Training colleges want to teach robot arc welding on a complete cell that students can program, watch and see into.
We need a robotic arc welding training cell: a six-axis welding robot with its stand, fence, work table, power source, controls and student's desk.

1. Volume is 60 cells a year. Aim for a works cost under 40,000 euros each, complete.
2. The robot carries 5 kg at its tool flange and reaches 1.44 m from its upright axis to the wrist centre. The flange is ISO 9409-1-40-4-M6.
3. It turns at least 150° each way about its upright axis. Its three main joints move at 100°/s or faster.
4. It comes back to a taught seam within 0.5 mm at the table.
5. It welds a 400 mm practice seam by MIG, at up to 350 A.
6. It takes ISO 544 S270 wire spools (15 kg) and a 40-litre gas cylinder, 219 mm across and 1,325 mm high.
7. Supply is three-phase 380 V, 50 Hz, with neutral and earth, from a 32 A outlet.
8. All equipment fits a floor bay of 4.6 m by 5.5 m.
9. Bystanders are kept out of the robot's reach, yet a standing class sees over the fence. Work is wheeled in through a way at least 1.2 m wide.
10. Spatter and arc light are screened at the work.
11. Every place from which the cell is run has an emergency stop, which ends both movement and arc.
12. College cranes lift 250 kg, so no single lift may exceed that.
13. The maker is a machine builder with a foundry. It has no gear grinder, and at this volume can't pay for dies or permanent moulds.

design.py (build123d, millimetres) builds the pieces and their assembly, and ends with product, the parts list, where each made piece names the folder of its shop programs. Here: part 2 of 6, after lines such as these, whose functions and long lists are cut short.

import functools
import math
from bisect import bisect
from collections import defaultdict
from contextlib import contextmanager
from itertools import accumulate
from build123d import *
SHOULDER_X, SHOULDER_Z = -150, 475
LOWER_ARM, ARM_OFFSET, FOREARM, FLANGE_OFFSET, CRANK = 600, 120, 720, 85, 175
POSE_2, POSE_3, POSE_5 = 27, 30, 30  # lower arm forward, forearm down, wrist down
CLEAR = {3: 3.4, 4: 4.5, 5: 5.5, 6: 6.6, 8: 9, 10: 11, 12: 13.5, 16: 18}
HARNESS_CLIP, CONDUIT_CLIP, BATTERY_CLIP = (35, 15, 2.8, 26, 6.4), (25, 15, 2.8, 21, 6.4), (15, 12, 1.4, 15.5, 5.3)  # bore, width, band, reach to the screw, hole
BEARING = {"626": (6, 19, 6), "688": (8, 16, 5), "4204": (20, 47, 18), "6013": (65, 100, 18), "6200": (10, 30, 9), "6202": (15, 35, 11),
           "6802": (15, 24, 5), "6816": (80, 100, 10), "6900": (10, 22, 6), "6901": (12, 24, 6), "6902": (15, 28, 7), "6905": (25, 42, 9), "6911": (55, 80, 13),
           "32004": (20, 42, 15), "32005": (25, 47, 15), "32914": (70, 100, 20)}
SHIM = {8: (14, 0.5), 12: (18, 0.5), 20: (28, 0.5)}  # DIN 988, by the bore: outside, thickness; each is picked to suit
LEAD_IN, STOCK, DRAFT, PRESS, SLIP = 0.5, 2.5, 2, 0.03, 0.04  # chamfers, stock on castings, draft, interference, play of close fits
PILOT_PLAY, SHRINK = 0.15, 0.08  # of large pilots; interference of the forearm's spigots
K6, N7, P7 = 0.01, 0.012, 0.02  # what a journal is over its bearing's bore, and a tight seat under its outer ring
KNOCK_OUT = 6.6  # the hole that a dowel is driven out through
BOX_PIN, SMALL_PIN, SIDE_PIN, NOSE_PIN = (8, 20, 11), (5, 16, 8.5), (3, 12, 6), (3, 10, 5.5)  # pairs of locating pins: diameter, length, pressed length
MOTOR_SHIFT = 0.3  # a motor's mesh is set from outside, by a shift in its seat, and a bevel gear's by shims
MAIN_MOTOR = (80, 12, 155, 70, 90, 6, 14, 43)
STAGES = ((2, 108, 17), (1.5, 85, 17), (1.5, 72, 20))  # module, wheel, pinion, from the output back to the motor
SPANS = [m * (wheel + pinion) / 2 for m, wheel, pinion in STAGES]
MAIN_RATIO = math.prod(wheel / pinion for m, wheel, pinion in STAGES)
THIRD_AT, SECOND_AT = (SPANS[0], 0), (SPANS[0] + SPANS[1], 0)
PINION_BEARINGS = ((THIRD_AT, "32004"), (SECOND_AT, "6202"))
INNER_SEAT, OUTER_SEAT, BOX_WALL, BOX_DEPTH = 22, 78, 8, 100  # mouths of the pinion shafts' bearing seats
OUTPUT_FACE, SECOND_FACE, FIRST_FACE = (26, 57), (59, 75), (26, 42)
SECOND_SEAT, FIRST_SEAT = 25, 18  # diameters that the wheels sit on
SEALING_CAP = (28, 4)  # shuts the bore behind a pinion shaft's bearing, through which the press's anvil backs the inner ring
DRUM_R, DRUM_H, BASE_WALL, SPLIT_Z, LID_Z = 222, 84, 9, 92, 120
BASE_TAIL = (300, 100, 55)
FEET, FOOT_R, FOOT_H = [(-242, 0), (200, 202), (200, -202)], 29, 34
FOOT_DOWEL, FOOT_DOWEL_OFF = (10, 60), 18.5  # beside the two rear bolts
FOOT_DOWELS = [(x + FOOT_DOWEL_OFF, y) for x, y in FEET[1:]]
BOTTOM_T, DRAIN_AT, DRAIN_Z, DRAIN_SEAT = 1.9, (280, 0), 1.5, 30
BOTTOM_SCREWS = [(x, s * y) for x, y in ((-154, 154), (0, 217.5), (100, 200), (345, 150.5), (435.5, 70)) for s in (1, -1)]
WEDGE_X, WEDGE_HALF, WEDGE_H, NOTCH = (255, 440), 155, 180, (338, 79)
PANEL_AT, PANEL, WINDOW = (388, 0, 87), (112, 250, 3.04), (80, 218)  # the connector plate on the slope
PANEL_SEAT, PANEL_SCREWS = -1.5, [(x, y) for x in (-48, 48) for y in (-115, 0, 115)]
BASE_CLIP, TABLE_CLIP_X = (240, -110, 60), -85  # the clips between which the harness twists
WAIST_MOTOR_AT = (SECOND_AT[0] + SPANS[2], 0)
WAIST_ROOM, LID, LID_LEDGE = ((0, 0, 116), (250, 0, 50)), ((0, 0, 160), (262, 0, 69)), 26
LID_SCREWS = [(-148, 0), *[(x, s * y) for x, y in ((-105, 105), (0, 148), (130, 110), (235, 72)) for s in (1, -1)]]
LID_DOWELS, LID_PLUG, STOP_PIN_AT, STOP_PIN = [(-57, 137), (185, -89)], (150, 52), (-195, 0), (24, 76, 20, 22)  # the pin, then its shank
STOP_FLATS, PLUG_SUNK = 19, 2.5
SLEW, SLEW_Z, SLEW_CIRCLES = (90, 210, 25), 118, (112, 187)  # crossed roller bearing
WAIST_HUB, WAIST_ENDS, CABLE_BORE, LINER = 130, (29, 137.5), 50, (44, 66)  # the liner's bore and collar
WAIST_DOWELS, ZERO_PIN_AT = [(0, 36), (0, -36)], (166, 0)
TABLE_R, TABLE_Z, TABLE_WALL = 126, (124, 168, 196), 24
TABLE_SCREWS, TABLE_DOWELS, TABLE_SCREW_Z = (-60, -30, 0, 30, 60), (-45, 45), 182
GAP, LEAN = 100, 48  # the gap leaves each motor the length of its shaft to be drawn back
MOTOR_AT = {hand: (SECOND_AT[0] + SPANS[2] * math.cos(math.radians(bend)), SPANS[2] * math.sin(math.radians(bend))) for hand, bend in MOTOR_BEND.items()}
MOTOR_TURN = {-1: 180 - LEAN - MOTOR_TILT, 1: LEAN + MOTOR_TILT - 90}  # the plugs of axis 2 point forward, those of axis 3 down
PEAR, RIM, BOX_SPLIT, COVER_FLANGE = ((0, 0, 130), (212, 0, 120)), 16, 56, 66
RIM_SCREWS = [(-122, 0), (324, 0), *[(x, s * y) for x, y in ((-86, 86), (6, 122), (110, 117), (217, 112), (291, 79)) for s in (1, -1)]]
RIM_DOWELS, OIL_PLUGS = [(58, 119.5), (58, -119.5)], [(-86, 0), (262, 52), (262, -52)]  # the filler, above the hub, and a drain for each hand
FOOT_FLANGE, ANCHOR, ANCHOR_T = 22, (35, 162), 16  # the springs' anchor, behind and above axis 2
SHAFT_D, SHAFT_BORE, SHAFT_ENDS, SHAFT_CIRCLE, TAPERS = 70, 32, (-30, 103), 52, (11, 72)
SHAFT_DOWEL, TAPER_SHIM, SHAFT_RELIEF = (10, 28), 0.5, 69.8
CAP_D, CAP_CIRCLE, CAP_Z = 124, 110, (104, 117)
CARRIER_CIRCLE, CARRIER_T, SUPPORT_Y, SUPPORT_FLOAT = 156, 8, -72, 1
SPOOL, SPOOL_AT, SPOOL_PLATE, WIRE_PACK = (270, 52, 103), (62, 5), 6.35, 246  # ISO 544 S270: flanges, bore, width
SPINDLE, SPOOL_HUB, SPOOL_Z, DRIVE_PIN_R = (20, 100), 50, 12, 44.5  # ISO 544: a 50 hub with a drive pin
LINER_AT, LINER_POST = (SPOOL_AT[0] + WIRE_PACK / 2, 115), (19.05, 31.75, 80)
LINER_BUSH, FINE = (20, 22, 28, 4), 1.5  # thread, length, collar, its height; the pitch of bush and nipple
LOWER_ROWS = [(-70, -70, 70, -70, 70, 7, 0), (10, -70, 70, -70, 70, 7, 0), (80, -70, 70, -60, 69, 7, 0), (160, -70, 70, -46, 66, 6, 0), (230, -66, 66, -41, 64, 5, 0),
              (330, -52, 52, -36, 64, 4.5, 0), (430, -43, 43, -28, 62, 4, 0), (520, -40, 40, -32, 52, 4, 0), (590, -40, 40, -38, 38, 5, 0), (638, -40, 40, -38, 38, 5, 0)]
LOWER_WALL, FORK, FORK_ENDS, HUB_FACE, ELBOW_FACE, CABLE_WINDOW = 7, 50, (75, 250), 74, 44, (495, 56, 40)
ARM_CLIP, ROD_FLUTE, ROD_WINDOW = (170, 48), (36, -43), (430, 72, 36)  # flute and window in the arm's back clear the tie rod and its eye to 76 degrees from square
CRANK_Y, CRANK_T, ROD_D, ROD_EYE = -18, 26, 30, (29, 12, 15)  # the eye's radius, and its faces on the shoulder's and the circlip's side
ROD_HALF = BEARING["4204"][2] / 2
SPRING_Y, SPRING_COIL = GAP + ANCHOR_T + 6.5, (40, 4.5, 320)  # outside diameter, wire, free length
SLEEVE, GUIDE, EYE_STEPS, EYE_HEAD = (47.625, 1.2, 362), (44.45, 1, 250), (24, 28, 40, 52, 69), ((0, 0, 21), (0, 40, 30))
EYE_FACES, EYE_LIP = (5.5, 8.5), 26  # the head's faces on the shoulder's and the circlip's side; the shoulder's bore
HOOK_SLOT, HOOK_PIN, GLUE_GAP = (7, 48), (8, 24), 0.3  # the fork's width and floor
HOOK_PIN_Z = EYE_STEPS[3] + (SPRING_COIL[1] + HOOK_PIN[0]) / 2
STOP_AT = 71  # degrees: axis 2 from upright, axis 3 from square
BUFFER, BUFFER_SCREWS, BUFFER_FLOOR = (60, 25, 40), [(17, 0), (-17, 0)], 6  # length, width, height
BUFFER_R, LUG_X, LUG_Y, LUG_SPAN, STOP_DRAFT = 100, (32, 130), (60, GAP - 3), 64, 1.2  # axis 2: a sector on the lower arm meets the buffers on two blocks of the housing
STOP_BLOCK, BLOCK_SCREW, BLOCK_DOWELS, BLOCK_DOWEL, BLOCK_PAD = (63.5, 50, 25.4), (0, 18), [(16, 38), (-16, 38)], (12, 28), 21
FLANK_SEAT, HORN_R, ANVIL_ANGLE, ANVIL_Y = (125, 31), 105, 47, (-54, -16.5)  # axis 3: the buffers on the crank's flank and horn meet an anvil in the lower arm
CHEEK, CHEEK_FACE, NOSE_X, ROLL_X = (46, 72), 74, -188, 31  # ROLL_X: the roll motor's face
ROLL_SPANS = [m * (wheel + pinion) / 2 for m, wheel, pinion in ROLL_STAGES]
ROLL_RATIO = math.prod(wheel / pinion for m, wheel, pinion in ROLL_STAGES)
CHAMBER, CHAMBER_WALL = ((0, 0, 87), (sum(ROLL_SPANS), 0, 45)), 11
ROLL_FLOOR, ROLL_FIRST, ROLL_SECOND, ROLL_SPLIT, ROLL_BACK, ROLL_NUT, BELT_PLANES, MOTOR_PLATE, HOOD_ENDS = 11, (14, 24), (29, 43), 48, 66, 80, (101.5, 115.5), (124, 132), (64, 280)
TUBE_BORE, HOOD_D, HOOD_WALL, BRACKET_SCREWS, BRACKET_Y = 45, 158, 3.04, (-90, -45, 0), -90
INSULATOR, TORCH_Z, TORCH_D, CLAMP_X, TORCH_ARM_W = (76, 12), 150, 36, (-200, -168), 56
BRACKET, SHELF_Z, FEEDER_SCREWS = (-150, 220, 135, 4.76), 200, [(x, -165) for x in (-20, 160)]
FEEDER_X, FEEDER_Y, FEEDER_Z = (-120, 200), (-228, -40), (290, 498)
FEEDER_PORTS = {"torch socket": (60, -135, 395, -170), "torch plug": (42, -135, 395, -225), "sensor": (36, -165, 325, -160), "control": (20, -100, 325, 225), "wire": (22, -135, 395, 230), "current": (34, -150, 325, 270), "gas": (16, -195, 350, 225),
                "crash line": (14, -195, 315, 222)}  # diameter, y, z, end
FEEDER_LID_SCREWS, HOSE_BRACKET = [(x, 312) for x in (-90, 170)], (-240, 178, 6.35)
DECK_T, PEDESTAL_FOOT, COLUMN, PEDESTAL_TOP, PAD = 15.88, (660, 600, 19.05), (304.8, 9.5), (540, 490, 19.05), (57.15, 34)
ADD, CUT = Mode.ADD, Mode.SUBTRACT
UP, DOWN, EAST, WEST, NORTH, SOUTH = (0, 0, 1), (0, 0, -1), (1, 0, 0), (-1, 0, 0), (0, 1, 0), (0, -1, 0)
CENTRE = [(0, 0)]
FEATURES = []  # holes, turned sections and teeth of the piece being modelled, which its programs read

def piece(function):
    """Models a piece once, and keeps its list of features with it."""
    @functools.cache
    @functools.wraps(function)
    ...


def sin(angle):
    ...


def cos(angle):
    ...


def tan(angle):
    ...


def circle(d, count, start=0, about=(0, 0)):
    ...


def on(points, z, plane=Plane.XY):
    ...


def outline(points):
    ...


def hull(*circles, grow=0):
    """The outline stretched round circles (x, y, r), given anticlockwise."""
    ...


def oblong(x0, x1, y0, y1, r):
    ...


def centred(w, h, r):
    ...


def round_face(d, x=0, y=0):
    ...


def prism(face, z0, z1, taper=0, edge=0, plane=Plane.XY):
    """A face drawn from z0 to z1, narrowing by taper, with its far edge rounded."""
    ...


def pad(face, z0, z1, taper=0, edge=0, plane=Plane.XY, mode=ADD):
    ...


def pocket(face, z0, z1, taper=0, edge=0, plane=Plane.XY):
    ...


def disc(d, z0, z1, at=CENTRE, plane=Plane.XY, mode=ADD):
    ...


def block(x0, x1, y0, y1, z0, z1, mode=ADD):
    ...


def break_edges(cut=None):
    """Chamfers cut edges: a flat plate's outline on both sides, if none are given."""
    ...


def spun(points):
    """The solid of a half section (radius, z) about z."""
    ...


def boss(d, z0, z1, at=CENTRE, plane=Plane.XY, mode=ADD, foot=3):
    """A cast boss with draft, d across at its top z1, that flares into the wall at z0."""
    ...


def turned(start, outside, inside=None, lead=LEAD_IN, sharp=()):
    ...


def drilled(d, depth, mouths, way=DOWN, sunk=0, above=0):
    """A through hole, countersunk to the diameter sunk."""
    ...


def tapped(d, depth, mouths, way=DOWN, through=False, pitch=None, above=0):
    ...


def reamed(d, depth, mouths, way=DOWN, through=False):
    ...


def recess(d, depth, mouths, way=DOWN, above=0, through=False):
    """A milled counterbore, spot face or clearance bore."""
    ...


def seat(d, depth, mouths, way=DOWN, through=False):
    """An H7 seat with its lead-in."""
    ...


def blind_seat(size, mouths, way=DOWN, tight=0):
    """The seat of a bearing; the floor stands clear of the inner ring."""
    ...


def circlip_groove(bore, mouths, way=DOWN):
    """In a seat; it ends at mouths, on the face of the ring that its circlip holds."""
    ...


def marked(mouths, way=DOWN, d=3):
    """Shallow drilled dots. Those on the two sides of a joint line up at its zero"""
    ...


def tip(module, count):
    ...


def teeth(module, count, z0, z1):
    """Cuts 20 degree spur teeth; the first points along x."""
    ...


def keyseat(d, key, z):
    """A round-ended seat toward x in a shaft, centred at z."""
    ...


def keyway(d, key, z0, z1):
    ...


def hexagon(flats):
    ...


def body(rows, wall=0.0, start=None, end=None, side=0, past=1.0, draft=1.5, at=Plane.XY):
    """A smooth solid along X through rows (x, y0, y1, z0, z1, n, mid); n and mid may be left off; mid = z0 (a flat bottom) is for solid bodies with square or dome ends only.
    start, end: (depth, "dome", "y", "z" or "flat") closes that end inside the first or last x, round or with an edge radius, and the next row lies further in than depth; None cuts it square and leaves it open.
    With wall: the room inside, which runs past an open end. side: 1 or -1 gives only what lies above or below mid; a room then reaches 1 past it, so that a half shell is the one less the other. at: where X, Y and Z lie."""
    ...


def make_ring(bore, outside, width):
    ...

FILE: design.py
@piece
def make_battery():  # half AA, in its sleeve
    with BuildPart() as cell:
        turned(-13, [(BATTERY_CLIP[0], 13)])
    return cell.part


@piece
def make_buffer():
    length, wide, high = BUFFER
    with BuildPart() as buffer:
        pad(centred(length, wide, 4), 0, high, edge=2)
        disc(CLEAR[6], 0, high, BUFFER_SCREWS, mode=CUT)
        disc(12, BUFFER_FLOOR, high, BUFFER_SCREWS, mode=CUT)
    return buffer.part


@piece
def make_spool(wire):  # ISO 544 S270
    d, bore, width = SPOOL
    with BuildPart() as spool:
        if wire:
            turned(6, [(WIRE_PACK, width - 6)], [(160, width - 6)])
        else:
            turned(0, [(d, 6), (160, width - 6), (d, width)], [(bore, width)])
            web(64, 130, width - 14, width)
            disc(34, 0, width, circle(104, 3, 60), mode=CUT)
            disc(10, 0, width, [(DRIVE_PIN_R, 0)], mode=CUT)
    return spool.part


HUB_NUT_Z, HUB_THREAD = SPOOL_Z + SPOOL[2], 48


@piece
def make_spool_hub(part):
    """The brake's sleeve, which is clamped on the spindle; the hub that turns on it against the brake's spring; and the ring nut."""
    d, end = SPINDLE
    with BuildPart() as hub:
        if part == "brake":
            turned(4, [(70, SPOOL_Z - 4), (30, end - 4), (40, end + 0.5)], [(d + 0.1, end + 0.5)])
        elif part == "hub":
            turned(SPOOL_Z - 4, [(110, SPOOL_Z), (SPOOL_HUB, HUB_NUT_Z - 3), (HUB_THREAD, HUB_NUT_Z + 12)], [(30.2, end - 4), (41, HUB_NUT_Z + 12)])
            disc(9, SPOOL_Z, SPOOL_Z + 15, [(DRIVE_PIN_R, 0)])
        else:
            turned(HUB_NUT_Z, [(72, HUB_NUT_Z + 12)], [(HUB_THREAD, HUB_NUT_Z + 12)])
            disc(10, HUB_NUT_Z, HUB_NUT_Z + 12, circle(76, 8), mode=CUT)
    return hub.part


@piece
def make_liner_nipple():
    with BuildPart() as nipple:
        turned(-16, [(12, 0), (14, 24)])
        pad(hexagon(17), 0, 6)
        add(spun([(0, -16), (4, -16), (1, -10), (1, 24), (0, 24)]), mode=CUT)
    return nipple.part


@piece
def make_feeder(cover):
    """The wire feeder, in the elbow's coordinates: its chassis with the drive and torch socket, or its sheet cover."""
    (x0, x1), (y0, y1), (z0, z1) = FEEDER_X, FEEDER_Y, FEEDER_Z
    middle = (y0 + y1) / 2
    with BuildPart() as feeder:
        if cover:
            pad(oblong(y0, y1, z0 - 20, z1, 12), x0, x1, plane=Plane.YZ)
            pocket(oblong(y0 + 2, y1 - 2, z0 - 30, z1 - 2, 10), x0, x1, plane=Plane.YZ)
            block(x0, x1, y0, y1, z0 - 20, z0, CUT)
            pocket(oblong(-45, 108, z0 + 72, z0 + 156, 8), -y0 - 3, -y0, plane=Plane.XZ)  # window on the drive rolls
            disc(CLEAR[4], -y0 - 3, -y0, FEEDER_LID_SCREWS, Plane.XZ, CUT)
            for x in (x0 + 60, x1 - 60):
                pocket(oblong(x - 20, x + 20, middle - 35, middle - 10, 4), z1 - 3, z1)  # latches
        else:
            pad(oblong(y0 + 2, y1 - 2, z0, z1 - 2, 10), x0 + 12, x1 - 6, plane=Plane.YZ)
            pad(oblong(x0 + 65, x1 - 15, y0 + 4, BRACKET_Y - 5, 6), SHELF_Z, z0 + 12)
            disc(4, -y0 - 14, -y0, FEEDER_LID_SCREWS, Plane.XZ, CUT)
            disc(8, SHELF_Z, SHELF_Z + 18, FEEDER_SCREWS, mode=CUT)
            for d, y, z, end in FEEDER_PORTS.values():
                disc(d, end, 0, [(y, z)], Plane.YZ)
    return feeder.part


TORCH_BEND, TORCH_NECK, TORCH_TIP = (-290, 60, 30), 110, 80  # start, radius and angle of the neck's bend; straight; nozzle
NOZZLE = Pos(TORCH_BEND[0], 0, TORCH_Z - TORCH_BEND[1]) * Rot(0, -TORCH_BEND[2], 0) * Pos(-TORCH_NECK, 0, TORCH_BEND[1]) * Rot(0, -90, 0)


TORCH_AXIS = Pos(0, 0, TORCH_Z) * Rot(0, -90, 0)
SENSOR_BALL, SENSOR_END, SENSOR_GAP, SENSOR_SWING = (213, 14), 222, 3, 8  # the neck's sprung seat lies ahead of the clamp, and gives to a blow or a twist


@piece
def make_shock_sensor():
    """Cable boot and sensor housing, which the clamp holds, in the tilting body's coordinates."""
    at, r = SENSOR_BALL
    with BuildPart() as sensor:
        add(TORCH_AXIS * spun([(0, 45), (12, 45), (17, 105), (21, 108), (21, 150), (TORCH_D / 2, 152), (TORCH_D / 2, 215), (20, 217), (20, SENSOR_END), (0, SENSOR_END)]))
        add(TORCH_AXIS * Pos(0, 0, at) * Solid.make_sphere(r + 0.05), mode=CUT)
    return sensor.part


@piece
def make_torch():
    """The sensor's moving head and the swan neck, in the tilting body's coordinates."""
    (start, radius, angle), (at, r), head = TORCH_BEND, SENSOR_BALL, SENSOR_END + SENSOR_GAP
    with BuildPart() as torch:
        add(TORCH_AXIS * Pos(0, 0, at) * Solid.make_sphere(r))
        add(TORCH_AXIS * spun([(0, at), (8, at), (8, head), (20, head), (20, 250), (11, 268), (8, 268), (8, -start), (0, -start)]))
        revolve(Plane.YZ.offset(start) * round_face(16, 0, TORCH_Z), Axis((start, 0, TORCH_Z - radius), SOUTH), angle)
        disc(16, -TORCH_NECK, 20, plane=Plane(NOZZLE))
        disc(6, 20, TORCH_TIP - 2, plane=Plane(NOZZLE))  # M6 contact tip
    return torch.part


@piece
def make_nozzle():
    with BuildPart() as nozzle:
        turned(0, [(23, TORCH_TIP - 18), (23, 18, TORCH_TIP)], [(16, TORCH_TIP - 18), (16, 14, TORCH_TIP)])
    return nozzle.part


# ======================================================================== gears of axes 1 to 3
def wheel(module, count, face, bore, key):
    turned(face[0], [(tip(module, count), face[1])], [(bore, face[1])], sharp=[tip(module, count)])
    keyway(bore, key, *face)
    teeth(module, count, *face)


@piece
def make_motor_pinion():
    with BuildPart() as part:
        wheel(STAGES[2][0], STAGES[2][2], (FIRST_FACE[0] - 1, FIRST_FACE[1] + 1), MAIN_MOTOR[6] - 0.02, "motor")
    return part.part


@piece
def make_first_wheel():
    with BuildPart() as part:
        wheel(*STAGES[2][:2], FIRST_FACE, FIRST_SEAT, "first")
    return part.part


@piece
def make_second_wheel():
    with BuildPart() as part:
        wheel(*STAGES[1][:2], SECOND_FACE, SECOND_SEAT, "second")
    return part.part


@piece
def make_second_pinion_shaft():
    (module, _, count), (bore, _, width), face = STAGES[1], BEARING["6202"], (SECOND_FACE[0] - 2, SECOND_FACE[1] + 1)
    with BuildPart() as part:
        turned(INNER_SEAT - width, [(bore + K6, INNER_SEAT), (FIRST_SEAT + PRESS, FIRST_FACE[1]), (21.5, face[0]), (tip(module, count), face[1]), (19.5, OUTER_SEAT), (bore + K6, OUTER_SEAT + width)], sharp=[tip(module, count)])
        keyseat(FIRST_SEAT + PRESS, "first", sum(FIRST_FACE) / 2 - 0.5)
        teeth(module, count, *face)
    return part.part


@piece
def make_third_pinion_shaft():
    (module, _, count), (bore, _, width), face = STAGES[0], BEARING["32004"], (OUTPUT_FACE[0] - 1, OUTPUT_FACE[1] + 0.5)
    with BuildPart() as part:
        turned(INNER_SEAT - width, [(bore + K6, INNER_SEAT), (26, face[0]), (tip(module, count), face[1]), (28.5, SECOND_FACE[0]), (SECOND_SEAT + PRESS, OUTER_SEAT - SHIM[bore][1]), (bore + K6, OUTER_SEAT + width)], sharp=[tip(module, count)])
        keyseat(SECOND_SEAT + PRESS, "second", sum(SECOND_FACE) / 2 + 1)
        teeth(module, count, *face)
    return part.part


def web(inner, outer, z0, z1):
    pocket(Face(Wire.make_circle(outer / 2), [Wire.make_circle(inner / 2)]), z0, z1)
    FEATURES.append(dict(kind="web", inner=inner, outer=outer, z0=z0, z1=z1))


SHAFT_DOWELS, CONE_Z = circle(SHAFT_CIRCLE, 2, 90), TAPERS[0] + BEARING["32914"][2]


@piece
def make_shoulder_wheel():
    """The output wheel of axes 2 and 3, in one with its hollow shaft."""
    module, count, _ = STAGES[0]
    with BuildPart() as part:
        turned(SHAFT_ENDS[0], [(SHAFT_D + K6, OUTPUT_FACE[0]), (tip(module, count), OUTPUT_FACE[1]), (81, TAPERS[1] - TAPER_SHIM), (SHAFT_D + K6, SHAFT_ENDS[1])],
               [(SHAFT_BORE, SHAFT_ENDS[1])], lead=1, sharp=[tip(module, count)])
        web(100, 190, OUTPUT_FACE[1] - 12, OUTPUT_FACE[1])
        web(SHAFT_RELIEF, 190, OUTPUT_FACE[0], CONE_Z)  # the ground journal ends in a relief
        web(81, 190, CONE_Z, CONE_Z + 3)
        drilled(CLEAR[10], SHAFT_ENDS[1] - SHAFT_ENDS[0], on(circle(SHAFT_CIRCLE, 6), SHAFT_ENDS[1]))
        reamed(SHAFT_DOWEL[0], SHAFT_DOWEL[1] / 2, on(SHAFT_DOWELS, SHAFT_ENDS[0]), UP)
        teeth(module, count, *OUTPUT_FACE)
    return part.part


WAIST_WEB_Z = LID_Z - OUTPUT_FACE[1] + 14


@piece
def make_waist_wheel():
    """The output wheel of axis 1. It reaches through the bearing to the turntable, to which it is dowelled; the harness rises through its bore."""
    (module, count, _), face = STAGES[0], (LID_Z - OUTPUT_FACE[1], LID_Z - OUTPUT_FACE[0])
    with BuildPart() as part:
        turned(WAIST_ENDS[0], [(SHAFT_D, face[0]), (tip(module, count), face[1]), (WAIST_HUB, SLEW_Z), (SLEW[0] - 0.02, WAIST_ENDS[1])], [(CABLE_BORE, WAIST_ENDS[1])], lead=1, sharp=[tip(module, count)])
        web(88, 190, face[0], WAIST_WEB_Z)
        drilled(CLEAR[8], SLEW_Z - WAIST_WEB_Z, on(circle(SLEW_CIRCLES[0], 6), WAIST_WEB_Z), UP)
        reamed(SHAFT_DOWEL[0], SHAFT_DOWEL[1] / 2, on(WAIST_DOWELS, WAIST_ENDS[1]))
        teeth(module, count, *face)
    return part.part


def cast_hole(d, z0, parting, z1, at=CENTRE):
    """A hole that the two halves of the mould form between them."""
    flare = lambda z: d / 2 + abs(z - parting) * tan(DRAFT + 1)
    add([Pos(*p) * spun([(0, z0), (flare(z0), z0), *([(d / 2, parting)] if z0 < parting < z1 else []), (flare(z1), z1), (0, z1)]) for p in at], mode=CUT)


def pinion_bosses(floor, mouth):
    top = mouth + math.copysign(STOCK, mouth - floor)
    boss(66, floor, top, [THIRD_AT])
    boss(57, floor, top, [SECOND_AT])


def pinion_seats(mouth, way, tight=0):
    """tight: on the motor's side, where the bearings are pressed in first; the far ones come on their shafts, and slide into H7 seats."""
    for at, size in PINION_BEARINGS:
        recess(BEARING[size][1] + 29, 0, on([at], mouth), way, above=STOCK + 0.5)
        blind_seat(size, on([at], mouth), way, tight)


def anvil_bores(face, way):
    """From the motor's face through to the pinion shafts' bearings"""
    for at, size in PINION_BEARINGS:
        seat(SEALING_CAP[0], INNER_SEAT - BEARING[size][2], on([at], face), way, through=True)


# ======================================================================== base and waist
SLOPE = Plane(PANEL_AT, x_dir=(1, 0, -1), z_dir=(1, 0, 1))


DRUM, BASE_FLOOR = [(0, 0, DRUM_R), (BASE_TAIL[0], -BASE_TAIL[1], BASE_TAIL[2]), BASE_TAIL], LID_Z - OUTER_SEAT - 2
BASE_CLIP_SCREW = (BASE_CLIP[0], BASE_CLIP[1] - HARNESS_CLIP[3])


@functools.cache
def base_room():
    """The room over the bottom plate, with the connector box and its window."""
    with BuildPart() as box_room:
        pad(oblong(WEDGE_X[0] + BASE_WALL, WEDGE_X[1] - BASE_WALL, BASE_WALL - WEDGE_HALF, WEDGE_HALF - BASE_WALL, 14), -STOCK, WEDGE_H - BASE_WALL, DRAFT, 4)
        pocket(centred(500, 500, 1), -13, 200, plane=SLOPE)
        pocket(oblong(150, NOTCH[0] + 13, -NOTCH[1] - 13, NOTCH[1] + 13, 38), WEDGE_H + 1, DRUM_H - BASE_WALL, DRAFT)
        pad(centred(*WINDOW, 10), -14, PANEL_SEAT, plane=SLOPE)
    with BuildPart() as room:
        pad(hull(*DRUM, grow=-BASE_WALL), -STOCK, DRUM_H - BASE_WALL, DRAFT, 8)
        add(box_room.part)
        pocket(hull(*WAIST_ROOM, grow=11), DRUM_H, BASE_FLOOR - 8, DRAFT, 10)
        pocket(hull(*LID, grow=1), DRUM_H, SPLIT_Z - LID_LEDGE, DRAFT + 3, 4)
        boss(68, BASE_FLOOR - 8, LID_Z - BOX_DEPTH, [THIRD_AT], mode=CUT)
        boss(59, BASE_FLOOR - 8, LID_Z - BOX_DEPTH + 3, [SECOND_AT], mode=CUT)
        boss(44, DRUM_H - BASE_WALL, 35, [STOP_PIN_AT], mode=CUT)
        boss(22, DRUM_H - BASE_WALL, BASE_CLIP[2], [BASE_CLIP_SCREW], mode=CUT)
        boss(26, BASE_FLOOR - 8, DRAIN_Z - STOCK, [DRAIN_AT], mode=CUT)
    return room.part


@functools.cache
def cast_base():
    with BuildPart() as wedge:  # the connector box
        pad(oblong(*WEDGE_X, -WEDGE_HALF, WEDGE_HALF, 22), -STOCK, WEDGE_H, DRAFT, 8)
        pocket(centred(500, 500, 1), PANEL_SEAT, 200, plane=SLOPE)
        pocket(oblong(150, NOTCH[0] + 4, -NOTCH[1] - 4, NOTCH[1] + 4, 30), WEDGE_H + 1, DRUM_H - 10, DRAFT)
    with BuildPart() as base:
        pad(hull(*DRUM), -STOCK, DRUM_H, DRAFT, 14)
        add(wedge.part)
        pad(hull(*LID, grow=1), DRUM_H - 4, SPLIT_Z + STOCK, DRAFT)
        boss(28, DRUM_H, DRUM_H + 2 + STOCK, [STOP_PIN_AT])
        add(base_room(), mode=CUT)
        for x, y in FEET:
            pad(hull((x, y, FOOT_R), (0.94 * x, 0.94 * y, FOOT_R)), -STOCK, FOOT_H + 2, DRAFT, 4)
        pocket(hull(*WAIST_ROOM), SPLIT_Z + STOCK, BASE_FLOOR, DRAFT, 4)
        pinion_bosses(BASE_FLOOR, LID_Z - OUTER_SEAT)
        boss(108, BASE_FLOOR, LID_Z - OUTER_SEAT + STOCK)
        cast_hole(78, 20, -STOCK, 50)
    return base.part


STOP_THREAD_Z = DRUM_H - STOP_PIN[3]


@piece
def make_base():
    with BuildPart() as base:
        add(cast_base())
        block(-300, 460, -260, 260, -STOCK, 0, CUT)
        pocket(hull(*LID, grow=3), SPLIT_Z, SPLIT_Z + STOCK + 1)
        pinion_seats(LID_Z - OUTER_SEAT, DOWN)
        recess(114, 0, on(CENTRE, LID_Z - OUTER_SEAT), above=STOCK + 0.5)
        seat(90, 10.5, on(CENTRE, LID_Z - OUTER_SEAT), through=True)
        tapped(6, 16, on(LID_SCREWS, SPLIT_Z))
        drilled(5, LID_LEDGE, on(LID_SCREWS[:7], SPLIT_Z))
        reamed(BOX_PIN[0], BOX_PIN[2], on(LID_DOWELS, SPLIT_Z))
        drilled(KNOCK_OUT, LID_LEDGE, on(LID_DOWELS, SPLIT_Z))
        recess(34, 0, on([STOP_PIN_AT], DRUM_H + 2), above=STOCK + 0.5)
        seat(STOP_PIN[2], DRUM_H + 2 - STOP_THREAD_Z, on([STOP_PIN_AT], DRUM_H + 2))
        tapped(12, 18, on([STOP_PIN_AT], STOP_THREAD_Z))
        tapped(6, 11, on([BASE_CLIP_SCREW], BASE_CLIP[2]), UP)
        recess(DRAIN_SEAT, 0, on([DRAIN_AT], DRAIN_Z), UP, above=STOCK + 0.5)
        drilled(10.5, BASE_FLOOR - DRAIN_Z, on([DRAIN_AT], DRAIN_Z), UP)
        tapped(12, 14, on([DRAIN_AT], DRAIN_Z), UP, pitch=1.5)
        tapped(4, 10, on(BOTTOM_SCREWS, 0), UP)
        reamed(FOOT_DOWEL[0], 13, on(FOOT_DOWELS, 0), UP)
        recess(33, 0, on(FEET, FOOT_H), above=3)
        drilled(CLEAR[16], FOOT_H, on(FEET, FOOT_H))
        tapped(4, 8, on(PANEL_SCREWS, PANEL_SEAT, SLOPE), -SLOPE.z_dir)
    return base.part


@piece
def make_bottom_plate():
    """Shuts the base and its connector box; it is laid in sealant"""
    with BuildPart() as plate:
        pad(hull(*DRUM, grow=-0.5), 0, BOTTOM_T)
        pad(oblong(WEDGE_X[0], WEDGE_X[1] - 0.5, 0.5 - WEDGE_HALF, WEDGE_HALF - 0.5, 22), 0, BOTTOM_T)
        disc(PAD[0] + 1, 0, BOTTOM_T, FEET, mode=CUT)
        disc(19, 0, BOTTOM_T, [DRAIN_AT], mode=CUT)
        disc(CLEAR[4], 0, BOTTOM_T, BOTTOM_SCREWS, mode=CUT)
    return plate.part


@functools.cache
def cast_waist_lid():
    low, ceiling = SPLIT_Z - STOCK, LID_Z - BOX_WALL
    with BuildPart() as lid:
        pad(hull(*LID), low, SPLIT_Z + 12, DRAFT, 2)
        pad(hull((0, 0, 144), (LID[1][0] + 2, 0, 62)), SPLIT_Z + 11, LID_Z + STOCK, 20, 4)
        pad(Pos(WAIST_MOTOR_AT) * centred(MAIN_MOTOR[0] + 2, MAIN_MOTOR[0] + 2, 12), SPLIT_Z + 11, LID_Z + STOCK, DRAFT)
        pocket(hull(*WAIST_ROOM), low, ceiling, 12, 3)
        boss(206, ceiling, LID_Z - INNER_SEAT)
        boss(104, ceiling, LID_Z - 20, [(WAIST_MOTOR_AT[0] - 14, 0)])
        boss(26, ceiling, LID_Z - 14, [LID_PLUG, ZERO_PIN_AT])
        pinion_bosses(ceiling, LID_Z - INNER_SEAT)
        cast_hole(146, low, low, LID_Z + 5)
        cast_hole(60, low, low, LID_Z + 5, [WAIST_MOTOR_AT])
    return lid.part


@piece
def make_waist_lid():
    with BuildPart() as lid:
        add(cast_waist_lid())
        block(-200, 360, -200, 200, SPLIT_Z - STOCK, SPLIT_Z, CUT)
        block(-200, 360, -200, 200, LID_Z, LID_Z + STOCK, CUT)
        pinion_seats(LID_Z - INNER_SEAT, UP, N7)
        anvil_bores(LID_Z, DOWN)
        reamed(BOX_PIN[0], 11, on(LID_DOWELS, SPLIT_Z), UP, through=True)
        seat(MAIN_MOTOR[3] + 2 * MOTOR_SHIFT, LID_Z - SPLIT_Z, on([WAIST_MOTOR_AT], LID_Z), through=True)
        reamed(6, 6, on([ZERO_PIN_AT], LID_Z))
        seat(SLEW[1] + PILOT_PLAY, LID_Z - SLEW_Z, on(CENTRE, LID_Z))
        seat(160, 20, on(CENTRE, SLEW_Z), through=True)
        tapped(8, 20, on(circle(SLEW_CIRCLES[1], 12, 15), SLEW_Z), through=True)
        tapped(6, 15, on(circle(MAIN_MOTOR[4], 4, 45, WAIST_MOTOR_AT), LID_Z))
        recess(20, PLUG_SUNK, on([LID_PLUG], LID_Z))  # the turntable's stop lug passes over the plug
        tapped(12, 14 - PLUG_SUNK, on([LID_PLUG], LID_Z - PLUG_SUNK), through=True, pitch=1.5)
        recess(12, 0, on(LID_SCREWS + LID_DOWELS, SPLIT_Z + 11), above=LID_Z - SPLIT_Z - 11)
        drilled(CLEAR[6], 11, on(LID_SCREWS, SPLIT_Z + 11))
    return lid.part


@piece
def make_stop_pin():
    """Its shank stands in a bore of the base and takes the blow; the thread only keeps it there."""
    d, high, shank, deep = STOP_PIN
    with BuildPart() as pin:
        turned(-deep - 17, [(12, -deep - 3), (9.4, -deep), (shank - SLIP, 0), (d, high)])
        for side in (1, -1):  # flats for a spanner
            block(-d / 2, d / 2, side * STOP_FLATS / 2, side * d / 2, high - 10, high, CUT)
    return pin.part


@functools.cache
def cast_turntable():
    low, deck, top = TABLE_Z
    ring = SLEW_Z + SLEW[2]
    with BuildPart() as table:
        pad(round_face(2 * TABLE_R + 4), low, deck, DRAFT, 4)
        pad(hull((100, 0, 30), (194, 0, 14)), low, low + 26, DRAFT, 4)  # meets the stop pin at 172 degrees
        for side in (1, -1):
            pad(oblong(-76, 76, *sorted((side * (GAP - TABLE_WALL), side * (GAP + STOCK))), 8), deck - 5, top, DRAFT, 3)
        pocket(round_face(SLEW[1] + 10), low, ring + 6, DRAFT, 3)
        boss(134, ring + 6, ring - 5 - STOCK)
        cast_hole(CABLE_BORE + 3, low, low, top)
    return table.part


@piece
def make_turntable():
    ring = SLEW_Z + SLEW[2]
    with BuildPart() as table:
        add(cast_turntable())
        recess(150, 0, on(CENTRE, ring - 5), UP, above=STOCK + 0.5)
        web(SLEW[0] - 0.02, 150, ring - 6, ring)
        recess(15, 0, on(circle(SLEW_CIRCLES[0], 6, 30), TABLE_Z[1] - 1), above=2)
        drilled(CLEAR[8], TABLE_Z[1] - 1 - ring, on(circle(SLEW_CIRCLES[0], 6, 30), TABLE_Z[1] - 1))
        for side in (1, -1):
            block(-140, 140, side * GAP, side * 140, TABLE_Z[1] - 1, TABLE_Z[2], CUT)
            tapped(10, TABLE_WALL, [(x, side * GAP, TABLE_SCREW_Z) for x in TABLE_SCREWS], (0, -side, 0), through=True)
            reamed(8, TABLE_WALL, [(x, side * GAP, TABLE_SCREW_Z) for x in TABLE_DOWELS], (0, -side, 0), through=True)
        tapped(6, 11, [(TABLE_CLIP_X, HARNESS_CLIP[3], TABLE_Z[1])])
        recess(LINER[1] + 4, 0, on(CENTRE, TABLE_Z[1] - 1), above=2)
        reamed(SHAFT_DOWEL[0], SHAFT_DOWEL[1] / 2 + 1, on(WAIST_DOWELS, ring - 5), UP)
        reamed(6, 26, on([ZERO_PIN_AT], TABLE_Z[0] + 26), through=True)  # a 6 pin drops through it into the lid at the zero of axis 1
    return table.part


@piece
def make_harness_liner():
    """Keeps the harness off the waist wheel and the turntable"""
    with BuildPart() as liner:
        turned(WAIST_ENDS[0] - 1, [(CABLE_BORE + 2 * PRESS, TABLE_Z[1] - 1), (LINER[1], TABLE_Z[1] + 2)], [(LINER[0], TABLE_Z[1] + 2)], lead=1)
    return liner.part


# ======================================================================== shoulder
CAP_SCREWS = circle(CAP_CIRCLE, 4, 8)
CARRIER_SCREWS = circle(CARRIER_CIRCLE, 12, LEAN + 15)[6:]  # under the lower arm's hub, where a driver passes it


def leaning(hand, x, z):
    """A point behind and above axis 2, in a gearbox's coordinates; hand is 1 for axis 3, -1 for axis 2."""
    return x * cos(LEAN) - z * sin(LEAN), hand * (x * sin(LEAN) + z * cos(LEAN))


def foot_screws(hand, row=TABLE_SCREWS):
    return [leaning(hand, x - SHOULDER_X, TABLE_SCREW_Z - SHOULDER_Z) for x in row]

def block_seat(angle, way):
    """Where a stop block stands on the axis 2 housing. Its buffer's face lies on the radius at angle, from upright to the rear; y points away from the lug."""
    back = Vector(*leaning(-1, way * cos(angle), -way * sin(angle)))
    return Plane(Vector(*leaning(-1, BUFFER_R * sin(angle), BUFFER_R * cos(angle))) + back * BUFFER[2], x_dir=back.cross(Vector(DOWN)), z_dir=DOWN)


BLOCK_SEATS = [block_seat(STOP_AT, 1), block_seat(-STOP_AT - LUG_SPAN, -1)]
BLOCK_FACE, ZERO_DOT_R = Plane((0, 0, STOP_BLOCK[2] / 2), x_dir=EAST, z_dir=SOUTH), 118


@piece
def make_stop_block():
    """Carries a buffer of axis 2; its two dowels take the blow, with 140 MPa of shear."""
    wide, deep, high = STOP_BLOCK
    with BuildPart() as stop:
        block(-wide / 2, wide / 2, 0, deep, 0, high)
        recess(20, 13, on([BLOCK_SCREW], high))
        drilled(CLEAR[12], high - 13, on([BLOCK_SCREW], high - 13))
        reamed(BLOCK_DOWEL[0], high, on(BLOCK_DOWELS, high), through=True)
        tapped(6, 13, on(BUFFER_SCREWS, 0, BLOCK_FACE), NORTH)
    return stop.part


@functools.cache
def cast_gear_housing(hand):
    foot = [(*leaning(hand, x - SHOULDER_X, z - SHOULDER_Z), 8) for x, z in ((72, 240), (-72, 240), (-72, TABLE_Z[1] + 8), (72, TABLE_Z[1] + 8))][::hand]
    lug = hull((*leaning(hand, *ANCHOR), 14), (*leaning(hand, ANCHOR[0], 110), 20))
    with BuildPart() as housing:
        pad(hull(*PEAR, grow=2), BOX_WALL, -STOCK, 10, 5)
        pad(hull(*PEAR, grow=2), BOX_WALL, BOX_SPLIT + STOCK, DRAFT)
        for face, top in ((hull(*foot), FOOT_FLANGE), (lug, ANCHOR_T + STOCK)):
            pad(face, BOX_WALL, -STOCK, DRAFT)
            pad(face, BOX_WALL, top, DRAFT)
        pocket(hull(*PEAR, grow=-RIM), BOX_SPLIT + STOCK, BOX_WALL + 0.5, DRAFT, 5)
        boss(116, BOX_WALL, TAPERS[0] + 20 + STOCK)
        boss(120, BOX_WALL, 20, [MOTOR_AT[hand]])
        if hand > 0:
            boss(CARRIER_CIRCLE + 14, BOX_WALL, 19)
        else:
            for plane in BLOCK_SEATS:
                pad(hull(*((at.X, at.Y, 14) for at in on([*BLOCK_DOWELS[::-1], BLOCK_SCREW], 0, plane))), BOX_WALL, BLOCK_PAD, DRAFT)
        pinion_bosses(BOX_WALL, INNER_SEAT)
        cast_hole(82, -5, BOX_WALL, 40)
        cast_hole(62, -5, BOX_WALL, 22, [MOTOR_AT[hand]])
    return housing.part


def gear_housing(hand):
    add(cast_gear_housing(hand))
    block(-250, 400, -250, 250, -STOCK, 0, CUT)
    block(-250, 400, -250, 250, BOX_SPLIT, BOX_SPLIT + STOCK, CUT)
    recess(122, 0, on(CENTRE, CONE_Z), above=STOCK + 0.5)
    seat(BEARING["32914"][1] - P7, BEARING["32914"][2], on(CENTRE, CONE_Z))
    seat(90, TAPERS[0], on(CENTRE, 0), UP, through=True)
    pinion_seats(INNER_SEAT, DOWN, N7)
    anvil_bores(0, UP)
    seat(MAIN_MOTOR[3] + 2 * MOTOR_SHIFT, 20, on([MOTOR_AT[hand]], 0), UP, through=True)
    tapped(6, 18, on(RIM_SCREWS, BOX_SPLIT))
    reamed(BOX_PIN[0], BOX_PIN[2], on(RIM_DOWELS, BOX_SPLIT))
    drilled(KNOCK_OUT, BOX_SPLIT, on(RIM_DOWELS, BOX_SPLIT))
    recess(64, 0, on([leaning(hand, *ANCHOR)], ANCHOR_T), above=STOCK + 0.5)
    tapped(10, ANCHOR_T, on([leaning(hand, *ANCHOR)], ANCHOR_T), through=True)
    recess(18, 0, on(foot_screws(hand), FOOT_FLANGE - 1), above=2)
    drilled(CLEAR[10], FOOT_FLANGE - 1, on(foot_screws(hand), FOOT_FLANGE - 1))
    tapped(6, 15, on(circle(MAIN_MOTOR[4], 4, MOTOR_TURN[hand] + 45, MOTOR_AT[hand]), 0), UP)
    reamed(8, FOOT_FLANGE, on(foot_screws(hand, TABLE_DOWELS), 0), UP, through=True)


@piece
def make_axis_2_housing():
    with BuildPart() as housing:
        gear_housing(-1)
        for plane in BLOCK_SEATS:
            tapped(12, BLOCK_PAD, on([BLOCK_SCREW], 0, plane), UP, through=True)
            reamed(BLOCK_DOWEL[0], BLOCK_DOWEL[1] / 2, on(BLOCK_DOWELS, 0, plane), UP)
        marked(on([leaning(-1, 0, ZERO_DOT_R)], 0), UP)
    return housing.part


@piece
def make_axis_3_housing():
    with BuildPart() as housing:
        gear_housing(1)
        tapped(6, 14, on(CARRIER_SCREWS, 0), UP)
    return housing.part


@functools.cache
def cast_gear_cover():
    low, floor, top = BOX_SPLIT - STOCK, BOX_DEPTH - 2 * BOX_WALL, BOX_DEPTH - BOX_WALL
    with BuildPart() as cover:
        pad(hull(*PEAR), low, COVER_FLANGE, DRAFT)
        pad(hull(*PEAR, grow=-3), COVER_FLANGE - 1, top, 30, 16)
        boss(CAP_D + 6, top, CAP_Z[0] + STOCK, foot=5)
        boss(64, top, BOX_DEPTH, [THIRD_AT])
        boss(54, top, BOX_DEPTH - 3, [SECOND_AT])
        boss(26, top, top + 3, OIL_PLUGS)
        pocket(hull(*PEAR, grow=1 - RIM), low, floor, 22, 8)
        boss(112, floor, TAPERS[1] - STOCK)
        pinion_bosses(floor, OUTER_SEAT)
        cast_hole(79, low, low, CAP_Z[0] + 5)
    return cover.part


@piece
def make_gear_cover():
    with BuildPart() as cover:
        add(cast_gear_cover())
        block(-250, 400, -250, 250, BOX_SPLIT - STOCK, BOX_SPLIT, CUT)
        block(-250, 400, -250, 250, CAP_Z[0], CAP_Z[0] + STOCK, CUT)
        recess(118, 0, on(CENTRE, TAPERS[1]), UP, above=STOCK + 0.5)
        seat(BEARING["32914"][1] - P7, BEARING["32914"][2], on(CENTRE, TAPERS[1]), UP)
        seat(90, CAP_Z[0] - TAPERS[1] - 20, on(CENTRE, CAP_Z[0]), through=True)
        pinion_seats(OUTER_SEAT, UP)
        reamed(BOX_PIN[0], 10, on(RIM_DOWELS, BOX_SPLIT), UP, through=True)
        recess(12, 0, on(RIM_SCREWS + RIM_DOWELS, COVER_FLANGE - 1), above=26)
        drilled(CLEAR[6], COVER_FLANGE - 1 - BOX_SPLIT, on(RIM_SCREWS, COVER_FLANGE - 1))
        tapped(6, 14, on(CAP_SCREWS, CAP_Z[0]))
        recess(20, 0, on(OIL_PLUGS, BOX_DEPTH - 6), above=2)
        tapped(12, 10, on(OIL_PLUGS, BOX_DEPTH - 6), through=True, pitch=1.5)
    return cover.part


@piece
def make_hub_cap():
    with BuildPart() as cap:
        turned(CAP_Z[0], [(CAP_D, CAP_Z[1])], [(SHAFT_D + 6, CAP_Z[1] - 3), (0, CAP_Z[1])], lead=1)
        drilled(CLEAR[6], CAP_Z[1] - CAP_Z[0], on(CAP_SCREWS, CAP_Z[1]))
    return cap.part


@piece
def make_bearing_carrier():
    """Carries the lower arm's third bearing, which centres it; its screws, in wide holes, go in once both uprights stand."""
    (bore, _, width), shoulder = BEARING["6816"], -GAP - SUPPORT_Y
    with BuildPart() as carrier:
        turned(shoulder - width - 1, [(bore + K6, shoulder), (86, -CARRIER_T), (CARRIER_CIRCLE + 14, 0)], [(SHAFT_D + 2, 0)])
        drilled(7, CARRIER_T, on(CARRIER_SCREWS, -CARRIER_T), UP)
    return carrier.part


SPOOL_CENTRE, LINER_CENTRE, WIRE_Z = leaning(1, *SPOOL_AT), leaning(1, *LINER_AT), SPOOL_Z + SPOOL[2] / 2


@piece
def make_spool_plate():
    with BuildPart() as plate:
        pad(hull((0, 0, CAP_D / 2 + 4), (*SPOOL_CENTRE, 40)), 0, SPOOL_PLATE)
        pad(hull((*SPOOL_CENTRE, 24), (*LINER_CENTRE, 22)), 0, SPOOL_PLATE)  # the finger that carries the liner's post
        break_edges()
        disc(CLEAR[6], 0, SPOOL_PLATE, CAP_SCREWS, mode=CUT)
    return plate.part


@piece
def make_spool_spindle():
    with BuildPart() as spindle:
        turned(0, [(34, 4), SPINDLE], lead=1)
        tapped(10, 23, [(0, 0, SPINDLE[1])])
    return spindle.part


def make_spool_washer():
    return make_ring(CLEAR[10], 36, 4.76)


@piece
def make_liner_post():
    """Holds the inlet of the wire liner over the middle of the spool"""
    thick, wide, high = LINER_POST
    with BuildPart() as post:
        block(-thick / 2, thick / 2, -wide / 2, wide / 2, 0, high)
        tapped(LINER_BUSH[0], thick, [(thick / 2, 0, WIRE_Z)], WEST, through=True, pitch=FINE)
    return post.part


@piece
def make_liner_bush():
    """The wire is live back to its spool: this keeps it and its nipple off the earthed post, beyond which the bell mouth stands"""
    d, length, collar, high = LINER_BUSH
    core = 12 - FINE
    with BuildPart() as bush:
        turned(-length, [(d, -3), (d - 2.4, 0), (collar, high)], [(15, core, 5 - length), (core, high)], sharp=[core])
        tapped(12, length + high, [(0, 0, high)], through=True, pitch=FINE)
    return bush.part


# ======================================================================== lower arm, crank, tie rod, springs
def side_boss(d, y0, y1, at):
    """A boss along y, whose end is crowned for draft."""
    way = math.copysign(1, y1 - y0)
    shape = spun([(0, 0), (d / 2, 0), (d / 2, abs(y1 - y0) - 1), (d / 2 - 1, abs(y1 - y0)), (0, abs(y1 - y0) + d / 2 * tan(2 * DRAFT))])
    return Plane((at[0], y0, at[1]), z_dir=(0, way, 0)) * shape


def drafted(face, y0, y1):
    """A side view (x, z) in front of the lower arm's parting, drawn from y0 to y1 with draft."""
    with BuildPart() as part:
        pad(face, -y0, -y1, plane=Plane.XZ)
        pad(outline([(0, y0), (LOWER_ARM, y0), (LOWER_ARM, y1), (0, y1)]), 0, LUG_X[1], STOP_DRAFT, mode=Mode.INTERSECT)
    return part.part


def polar(r, angle):
    return r * cos(angle), r * sin(angle)


def stop_lug():
    """The sector that meets axis 2's buffers; its rim draws in by 3, for draft."""
    inner, outer = LUG_X
    with BuildSketch(mode=Mode.PRIVATE) as side:
        with BuildLine():
            rim = ThreePointArc((outer, 0), polar(outer - 1.5, LUG_SPAN / 2), polar(outer - 3, LUG_SPAN))
            Polyline(rim @ 1, polar((inner + 2) / cos(LUG_SPAN), LUG_SPAN), (inner, 0), rim @ 0)
        make_face()
    return drafted(side.face(), *LUG_Y)


def anvil(y0=ANVIL_Y[0]):
    """Its rear face meets the buffer on the crank's flank, its front face the one on the horn."""
    lean, reach, past = 90 - STOP_AT, FLANK_SEAT[1] + BUFFER[2], BUFFER[0] / 2 + 5
    x, z = (FLANK_SEAT[0] + past) * cos(lean) + reach * sin(lean), reach * cos(lean) - (FLANK_SEAT[0] + past) * sin(lean)
    return drafted(outline([polar(reach / sin(ANVIL_ANGLE + lean), ANVIL_ANGLE), (x, z), (x + 10, 60), polar(HORN_R + past, ANVIL_ANGLE)]), y0, ANVIL_Y[1])


def rod_flute(wall=0):
    d, z = ROD_FLUTE
    disc(d + 2 * wall, FORK_ENDS[1] - 10, LOWER_ARM + 40, [(0, z)], Plane.YZ, CUT)


@functools.cache
def lower_arm_skin():
    with BuildPart() as arm:
        add(body(LOWER_ROWS, start=(70, "y"), end=(38, "y")))
        for side in (1, -1):
            add(side_boss(116, side * 40, side * (HUB_FACE + 2), (0, 0)))
            add(side_boss(52, side * 25, side * (ELBOW_FACE + 2), (LOWER_ARM, 0)))
        add([stop_lug(), anvil()])
        rod_flute()
    return arm.part


@functools.cache
def lower_arm_prints():
    window = lambda x, length, width: oblong(x - length / 2, x + length / 2, -width / 2, width / 2, 14)
    return [prism(oblong(-110, FORK_ENDS[1], -FORK, FORK, 14), 0, -85, 1.5), prism(oblong(-110, FORK_ENDS[0], -FORK, FORK, 14), 0, 85, 1.5).cut(anvil()),
            prism(window(*CABLE_WINDOW), 10, 80, DRAFT), prism(window(*ROD_WINDOW), -10, -50, DRAFT), side_boss(82, -FORK + 10, -HUB_FACE - 40, (0, 0))]


@functools.cache
def lower_arm_pin_core():
    return side_boss(19, 0, ELBOW_FACE + 25, (LOWER_ARM, 0)).fuse(side_boss(19, 0, -ELBOW_FACE - 25, (LOWER_ARM, 0)))


@functools.cache
def lower_arm_room():
    with BuildPart() as room:
        add(body([(66, *LOWER_ROWS[2][1:]), *LOWER_ROWS[3:8], (580, -40, 40, -37, 39, 4.5, 0)], LOWER_WALL, end=(20, "dome")))
        boss(20, ARM_CLIP[1] + 13, ARM_CLIP[1], [(ARM_CLIP[0], CONDUIT_CLIP[3])], mode=CUT)
        add(anvil(-HUB_FACE), mode=CUT)
        rod_flute(LOWER_WALL)
    return room.part


@functools.cache
def cast_lower_arm():
    with BuildPart() as arm:
        add(lower_arm_skin())
        for hollow in (*lower_arm_prints(), lower_arm_room(), lower_arm_pin_core()):
            add(hollow, mode=CUT)
    return arm.part


@piece
def make_lower_arm():
    far = SHAFT_ENDS[0] + GAP
    with BuildPart() as arm:
        add(cast_lower_arm())
        for side in (1, -1):
            recess(122, 0, [(0, side * HUB_FACE, 0)], (0, -side, 0), above=GAP + 2 - HUB_FACE if side > 0 else 7)
            recess(58, 0, [(LOWER_ARM, side * ELBOW_FACE, 0)], (0, -side, 0), above=4.5)
        floor = SUPPORT_Y + BEARING["6816"][2] + SUPPORT_FLOAT
        seat(BEARING["6816"][1], HUB_FACE + floor, [(0, -HUB_FACE, 0)], NORTH)
        recess(92, 14, [(0, floor, 0)], NORTH, through=True)
        seat(SHAFT_D + SLIP, HUB_FACE - far, [(0, HUB_FACE, 0)], SOUTH)
        tapped(10, 22, [(x, far, z) for x, z in circle(SHAFT_CIRCLE, 6)], SOUTH, through=True)
        reamed(SHAFT_DOWEL[0], SHAFT_DOWEL[1] / 2 + 1, [(x, far, z) for x, z in SHAFT_DOWELS], SOUTH)
        seat(BEARING["32005"][0], 2 * ELBOW_FACE, [(LOWER_ARM, -ELBOW_FACE, 0)], NORTH, through=True)
        tapped(6, 11, [(ARM_CLIP[0], CONDUIT_CLIP[3], ARM_CLIP[1])], UP)
        marked([(ZERO_DOT_R, LUG_Y[1] - 6, 0)], UP)
        marked([(LOWER_ARM - 48, LOWER_ROWS[-1][2], 0)], SOUTH)
    return arm.part


CRANK_HUB, HORN_TURN = GAP + SHAFT_ENDS[0] + CRANK_Y, 90 + STOP_AT + ANVIL_ANGLE
HORN = Plane.XY.rotated((0, 0, HORN_TURN))  # x runs along the face of the horn's buffer, y into it
CRANK_SEATS = [Plane((*FLANK_SEAT, CRANK_T / 2), x_dir=EAST, z_dir=NORTH), Plane(HORN.from_local_coords((HORN_R, BUFFER[2], CRANK_T / 2)), x_dir=HORN.x_dir, z_dir=-HORN.y_dir)]
SEAT_ENDS = [(-BUFFER[0] / 2 - 8, BUFFER[0] / 2 + 8), (-BUFFER[0] / 2 - 2, BUFFER[0] / 2 + 10)]


@functools.cache
def cast_crank():
    hub, (x, y), half, horn_y = (0, 0, 43), FLANK_SEAT, BUFFER[0] / 2 + 3, BUFFER[2] - STOCK
    knee, finger = (HORN_R - 47, horn_y + 23, 23), (HORN_R + half - 9, horn_y + 13, 13)
    with BuildPart() as crank:
        for z in (0, CRANK_T):
            for face, plane in ((hull(hub, (CRANK, 0, 24)), Plane.XY), (oblong(x - half, x + half, 0, y + STOCK, 4), Plane.XY), (hull((0, 0, 40), knee), HORN), (hull(knee, finger), HORN)):
                pad(face, CRANK_T / 2, z, DRAFT + 1, 3, plane)
        boss(67, CRANK_T, CRANK_HUB + 5 + STOCK, foot=2)
        boss(28, 0, CRANK_Y + ROD_HALF - STOCK, [(CRANK, 0)])
    return crank.part


@piece
def make_crank():
    with BuildPart() as crank:
        add(cast_crank())
        block(-50, 50, -50, 50, CRANK_HUB + 5, CRANK_HUB + 9, CUT)
        web(SHAFT_BORE - PILOT_PLAY, 80, CRANK_HUB, CRANK_HUB + 6)
        tapped(10, 20, on(circle(SHAFT_CIRCLE, 6), CRANK_HUB))
        reamed(SHAFT_DOWEL[0], SHAFT_DOWEL[1] / 2 + 1, on(SHAFT_DOWELS, CRANK_HUB))
        block(CRANK - 20, CRANK + 20, -20, 20, CRANK_Y, CRANK_Y + ROD_HALF, CUT)
        seat(20, 13, [(CRANK, 0, CRANK_Y + ROD_HALF)], UP)
        tapped(16, CRANK_T - CRANK_Y - ROD_HALF - 13, [(CRANK, 0, CRANK_Y + ROD_HALF + 13)], UP, through=True)
        for plane, ends in zip(CRANK_SEATS, SEAT_ENDS):
            pocket(oblong(*ends, -CRANK_T, CRANK_T, 1), 0, 12, plane=plane)
            tapped(6, 13, on(BUFFER_SCREWS, 0, plane), -plane.z_dir)
    return crank.part


ROD_ENDS = [(0, 0), (LOWER_ARM, 0)]


@functools.cache
def cast_tie_rod():
    with BuildPart() as rod:
        add(Rot(0, 90, 0) * spun([(0, 18), (10, 18), (ROD_D / 2, 50), (ROD_D / 2, LOWER_ARM - 50), (10, LOWER_ARM - 18), (0, LOWER_ARM - 18)]))
        for x, y in ROD_ENDS:
            for side, face in zip((-1, 1), ROD_EYE[1:]):
                pad(round_face(2 * ROD_EYE[0], x, y), 0, side * (face + 2), DRAFT)
                pad(Pos(x, y) * centred(16, 2 * ROD_EYE[0] + 0.4, 2), 0, side * (face + 2), 1.2)  # flats for the vises
    return rod.part


@piece
def make_tie_rod():
    """At 70 degrees from square it pulls with 7.5 kN; each of its bearings bears 12.5 kN at rest."""
    _, outside, width = BEARING["4204"]
    with BuildPart() as rod:
        add(cast_tie_rod())
        for side, face in zip((-1, 1), ROD_EYE[1:]):
            recess(2 * ROD_EYE[0] + 4, 0, on(ROD_ENDS, side * face), (0, 0, -side), above=3)
        seat(outside - P7, ROD_EYE[2] + width / 2, on(ROD_ENDS, ROD_EYE[2]))
        circlip_groove(outside, on(ROD_ENDS, width / 2))
        recess(outside - 5, ROD_EYE[1] - width / 2, on(ROD_ENDS, -width / 2), through=True)
    return rod.part


@piece
def make_rod_pin():
    with BuildPart() as pin:
        turned(-CHEEK_FACE - 6, [(36, -CHEEK_FACE), (27 + 2 * PRESS, -ROD_HALF), (20, CHEEK_FACE - 4)])
        tapped(10, 18, [(0, 0, CHEEK_FACE - 4)])
    return pin.part


@piece
def make_rod_pin_sleeve():
    with BuildPart() as sleeve:
        turned(ROD_HALF, [(27 - SLIP, CHEEK_FACE + 0.2), (36, CHEEK_FACE + 6)], [(20 + SLIP, CHEEK_FACE - 2), (CLEAR[10], CHEEK_FACE + 6)], sharp=[CLEAR[10]])
    return sleeve.part


ELBOW_CUP = CHEEK[0] + 7
ELBOW_CONE, ELBOW_THREAD = ELBOW_CUP + BEARING["32005"][2], ELBOW_CUP + 27


@piece
def make_elbow_pin():
    """Slides in up to its collar; one nut on M25x1.5 clamps cones, spacers and lower arm together, and the springs hang on its ends."""
    end = SPRING_Y - BEARING["6200"][2] / 2
    with BuildPart() as pin:
        turned(-end, [(20, -ELBOW_THREAD), (25, 1 - ELBOW_CONE), (25 - P7, ELBOW_CONE), (36, ELBOW_CONE + 9), (20, end)], lead=1)
        for side in (1, -1):
            tapped(10, 19, [(0, 0, side * end)], (0, 0, -side))
    return pin.part


@piece
def make_elbow_spacer():
    """The seal's track; it is faced to the length that preloads the bearings"""
    with BuildPart() as spacer:
        turned(ELBOW_FACE, [(30, ELBOW_CUP + 0.5)], [(25 + SLIP, ELBOW_CUP + 0.5)])
    return spacer.part


@piece
def make_elbow_cap():
    with BuildPart() as cap:
        turned(CHEEK_FACE - 5, [(BEARING["32005"][1] + PRESS, CHEEK_FACE), (57, CHEEK_FACE + 10)], [(41, CHEEK_FACE + 7.5), (20.6, CHEEK_FACE + 10)])
    return cap.part


@piece
def make_spring_eye():
    """Its bearing lies along y, between a shoulder and a circlip; the coil hooks on the pin in its fork, and sleeve or guide are bonded on its steps."""
    neck, collar, sleeve, guide, end = EYE_STEPS
    (_, outside, width), (back, front), fork = BEARING["6200"], EYE_FACES, SPRING_COIL[0] - 2 * SPRING_COIL[1]
    with BuildPart() as head:
        pad(hull(*EYE_HEAD), -front, back, plane=Plane.XZ)
        block(-40, 40, -40, 40, neck, end)
    with BuildPart() as eye:
        turned(-22, [(SLEEVE[0] - 0.6, collar), (SLEEVE[0] - 2 * SLEEVE[1] - GLUE_GAP, sleeve), (GUIDE[0] - 2 * GUIDE[1] - GLUE_GAP, guide), (fork, end)])
        add(head.part, mode=Mode.INTERSECT)
        seat(outside - N7, front + width / 2, [(0, front, 0)], SOUTH)
        circlip_groove(outside, [(0, width / 2, 0)], SOUTH)
        recess(EYE_LIP, back - width / 2, [(0, -width / 2, 0)], SOUTH, through=True)
        block(-30, 30, -HOOK_SLOT[0] / 2, HOOK_SLOT[0] / 2, HOOK_SLOT[1], end, CUT)
        reamed(HOOK_PIN[0], fork, [(0, fork / 2, HOOK_PIN_Z)], SOUTH, through=True)
    return eye.part


def make_spring_sleeve():
    return make_ring(SLEEVE[0] - 2 * SLEEVE[1], SLEEVE[0], SLEEVE[2])


def make_spring_guide():
    return make_ring(GUIDE[0] - 2 * GUIDE[1], GUIDE[0], GUIDE[2])


SPRING_SPAN = math.dist(ANCHOR, (-LOWER_ARM * sin(POSE_2), LOWER_ARM * cos(POSE_2)))


def make_balance_spring():
    return make_ring(SPRING_COIL[0] - 2 * SPRING_COIL[1], SPRING_COIL[0], SPRING_SPAN - 2 * EYE_STEPS[3])


# ======================================================================== elbow housing and axis 4
ROLL = Plane((ROLL_X, 0, ARM_OFFSET), x_dir=UP, z_dir=EAST)
ROLL_NOSE = NOSE_X - ROLL_X
ROLL_SHAFT_AT, ROLL_MOTOR_AT = (ROLL_SPANS[0], 0), (sum(ROLL_SPANS), 0)


def both_ways(face, half, edge=0):
    """A side view (x, z) drawn out to both sides of y = 0, with draft."""
    with BuildPart() as part:
        for side in (1, -1):
            pad(face, 0, side * half, 1.5, edge, Plane.XZ)
    return part.part


@functools.cache
def elbow_shell():
    with BuildPart() as chamber:
        pad(hull(*CHAMBER), -5, ROLL_SPLIT + 6, plane=ROLL)
        add(both_ways(oblong(ROLL_X - 3, ROLL_X + ROLL_SPLIT + 4.5, 0, 330, 5), 95), mode=Mode.INTERSECT)
    with BuildPart() as shell:
        add(chamber.part)
        add(ROLL * spun([(0, ROLL_NOSE - 5), (59, ROLL_NOSE - 2), (62, ROLL_NOSE + 1), (62, ROLL_NOSE + 30), (60, ROLL_NOSE + 40), (66, -100), (69, -12), (73, 1), (0, 1)]))
    return shell.part


@functools.cache
def elbow_skin():
    with BuildPart() as housing:
        add(elbow_shell())
        add(both_ways(hull((0, 0, 42), (45, 85, 20), (-62, 85, 20)), CHEEK[1], 6))
        add(both_ways(hull((10, -2, 33), (CRANK, 0, 27)), CHEEK[1] - 2, 6))
        for side in (1, -1):
            boss(60, side * CHEEK[1], side * (CHEEK_FACE + 2), plane=Plane.XZ, foot=1.5)
            boss(37, side * (CHEEK[1] - 4), side * (CHEEK_FACE + 2), [(CRANK, 0)], Plane.XZ, foot=1.5)
            boss(20, side * 55, side * (STOCK - BRACKET_Y), [(x, ARM_OFFSET) for x in BRACKET_SCREWS], Plane.XZ)
            for d, x in ((35, 0), (22, CRANK)):  # the pivots' cast holes
                pocket(round_face(d, x), side * (CHEEK_FACE + 3), side * (CHEEK[0] - 1), DRAFT + 1, plane=Plane.XZ)
    return housing.part


@functools.cache
def elbow_cores():
    with BuildPart() as fork:
        add(both_ways(hull((235, -45, 15), (235, 35, 15), (-60, 35, 15), (-60, -60, 15), (40, -70, 15)), CHEEK[0]))
        add(elbow_shell(), mode=CUT)
    with BuildPart() as bore:
        add(ROLL * spun([(0, ROLL_NOSE - 50), (46, ROLL_NOSE - 48), (46, ROLL_NOSE + 31), (42, ROLL_NOSE + 31), (42, ROLL_NOSE + 42), (52, ROLL_NOSE + 52), (58, -100), (60, -20), (60, 12), (0, 12)]))
        with BuildPart() as chamber:
            pad(hull(*CHAMBER, grow=-CHAMBER_WALL), ROLL_SPLIT + 50, ROLL_FLOOR - 1, edge=3, plane=ROLL)
            add(both_ways(oblong(0, ROLL_X + ROLL_SPLIT + 45, 0, 330, 5), 95), mode=Mode.INTERSECT)
            boss(38, ROLL_FLOOR - 1, ROLL_FLOOR + 2, [ROLL_SHAFT_AT], ROLL, CUT, 1.5)
    return [fork.part, bore.part]


@functools.cache
def cast_elbow_housing():
    with BuildPart() as housing:
        add(elbow_skin())
        for core in elbow_cores():
            add(core, mode=CUT)
    return housing.part
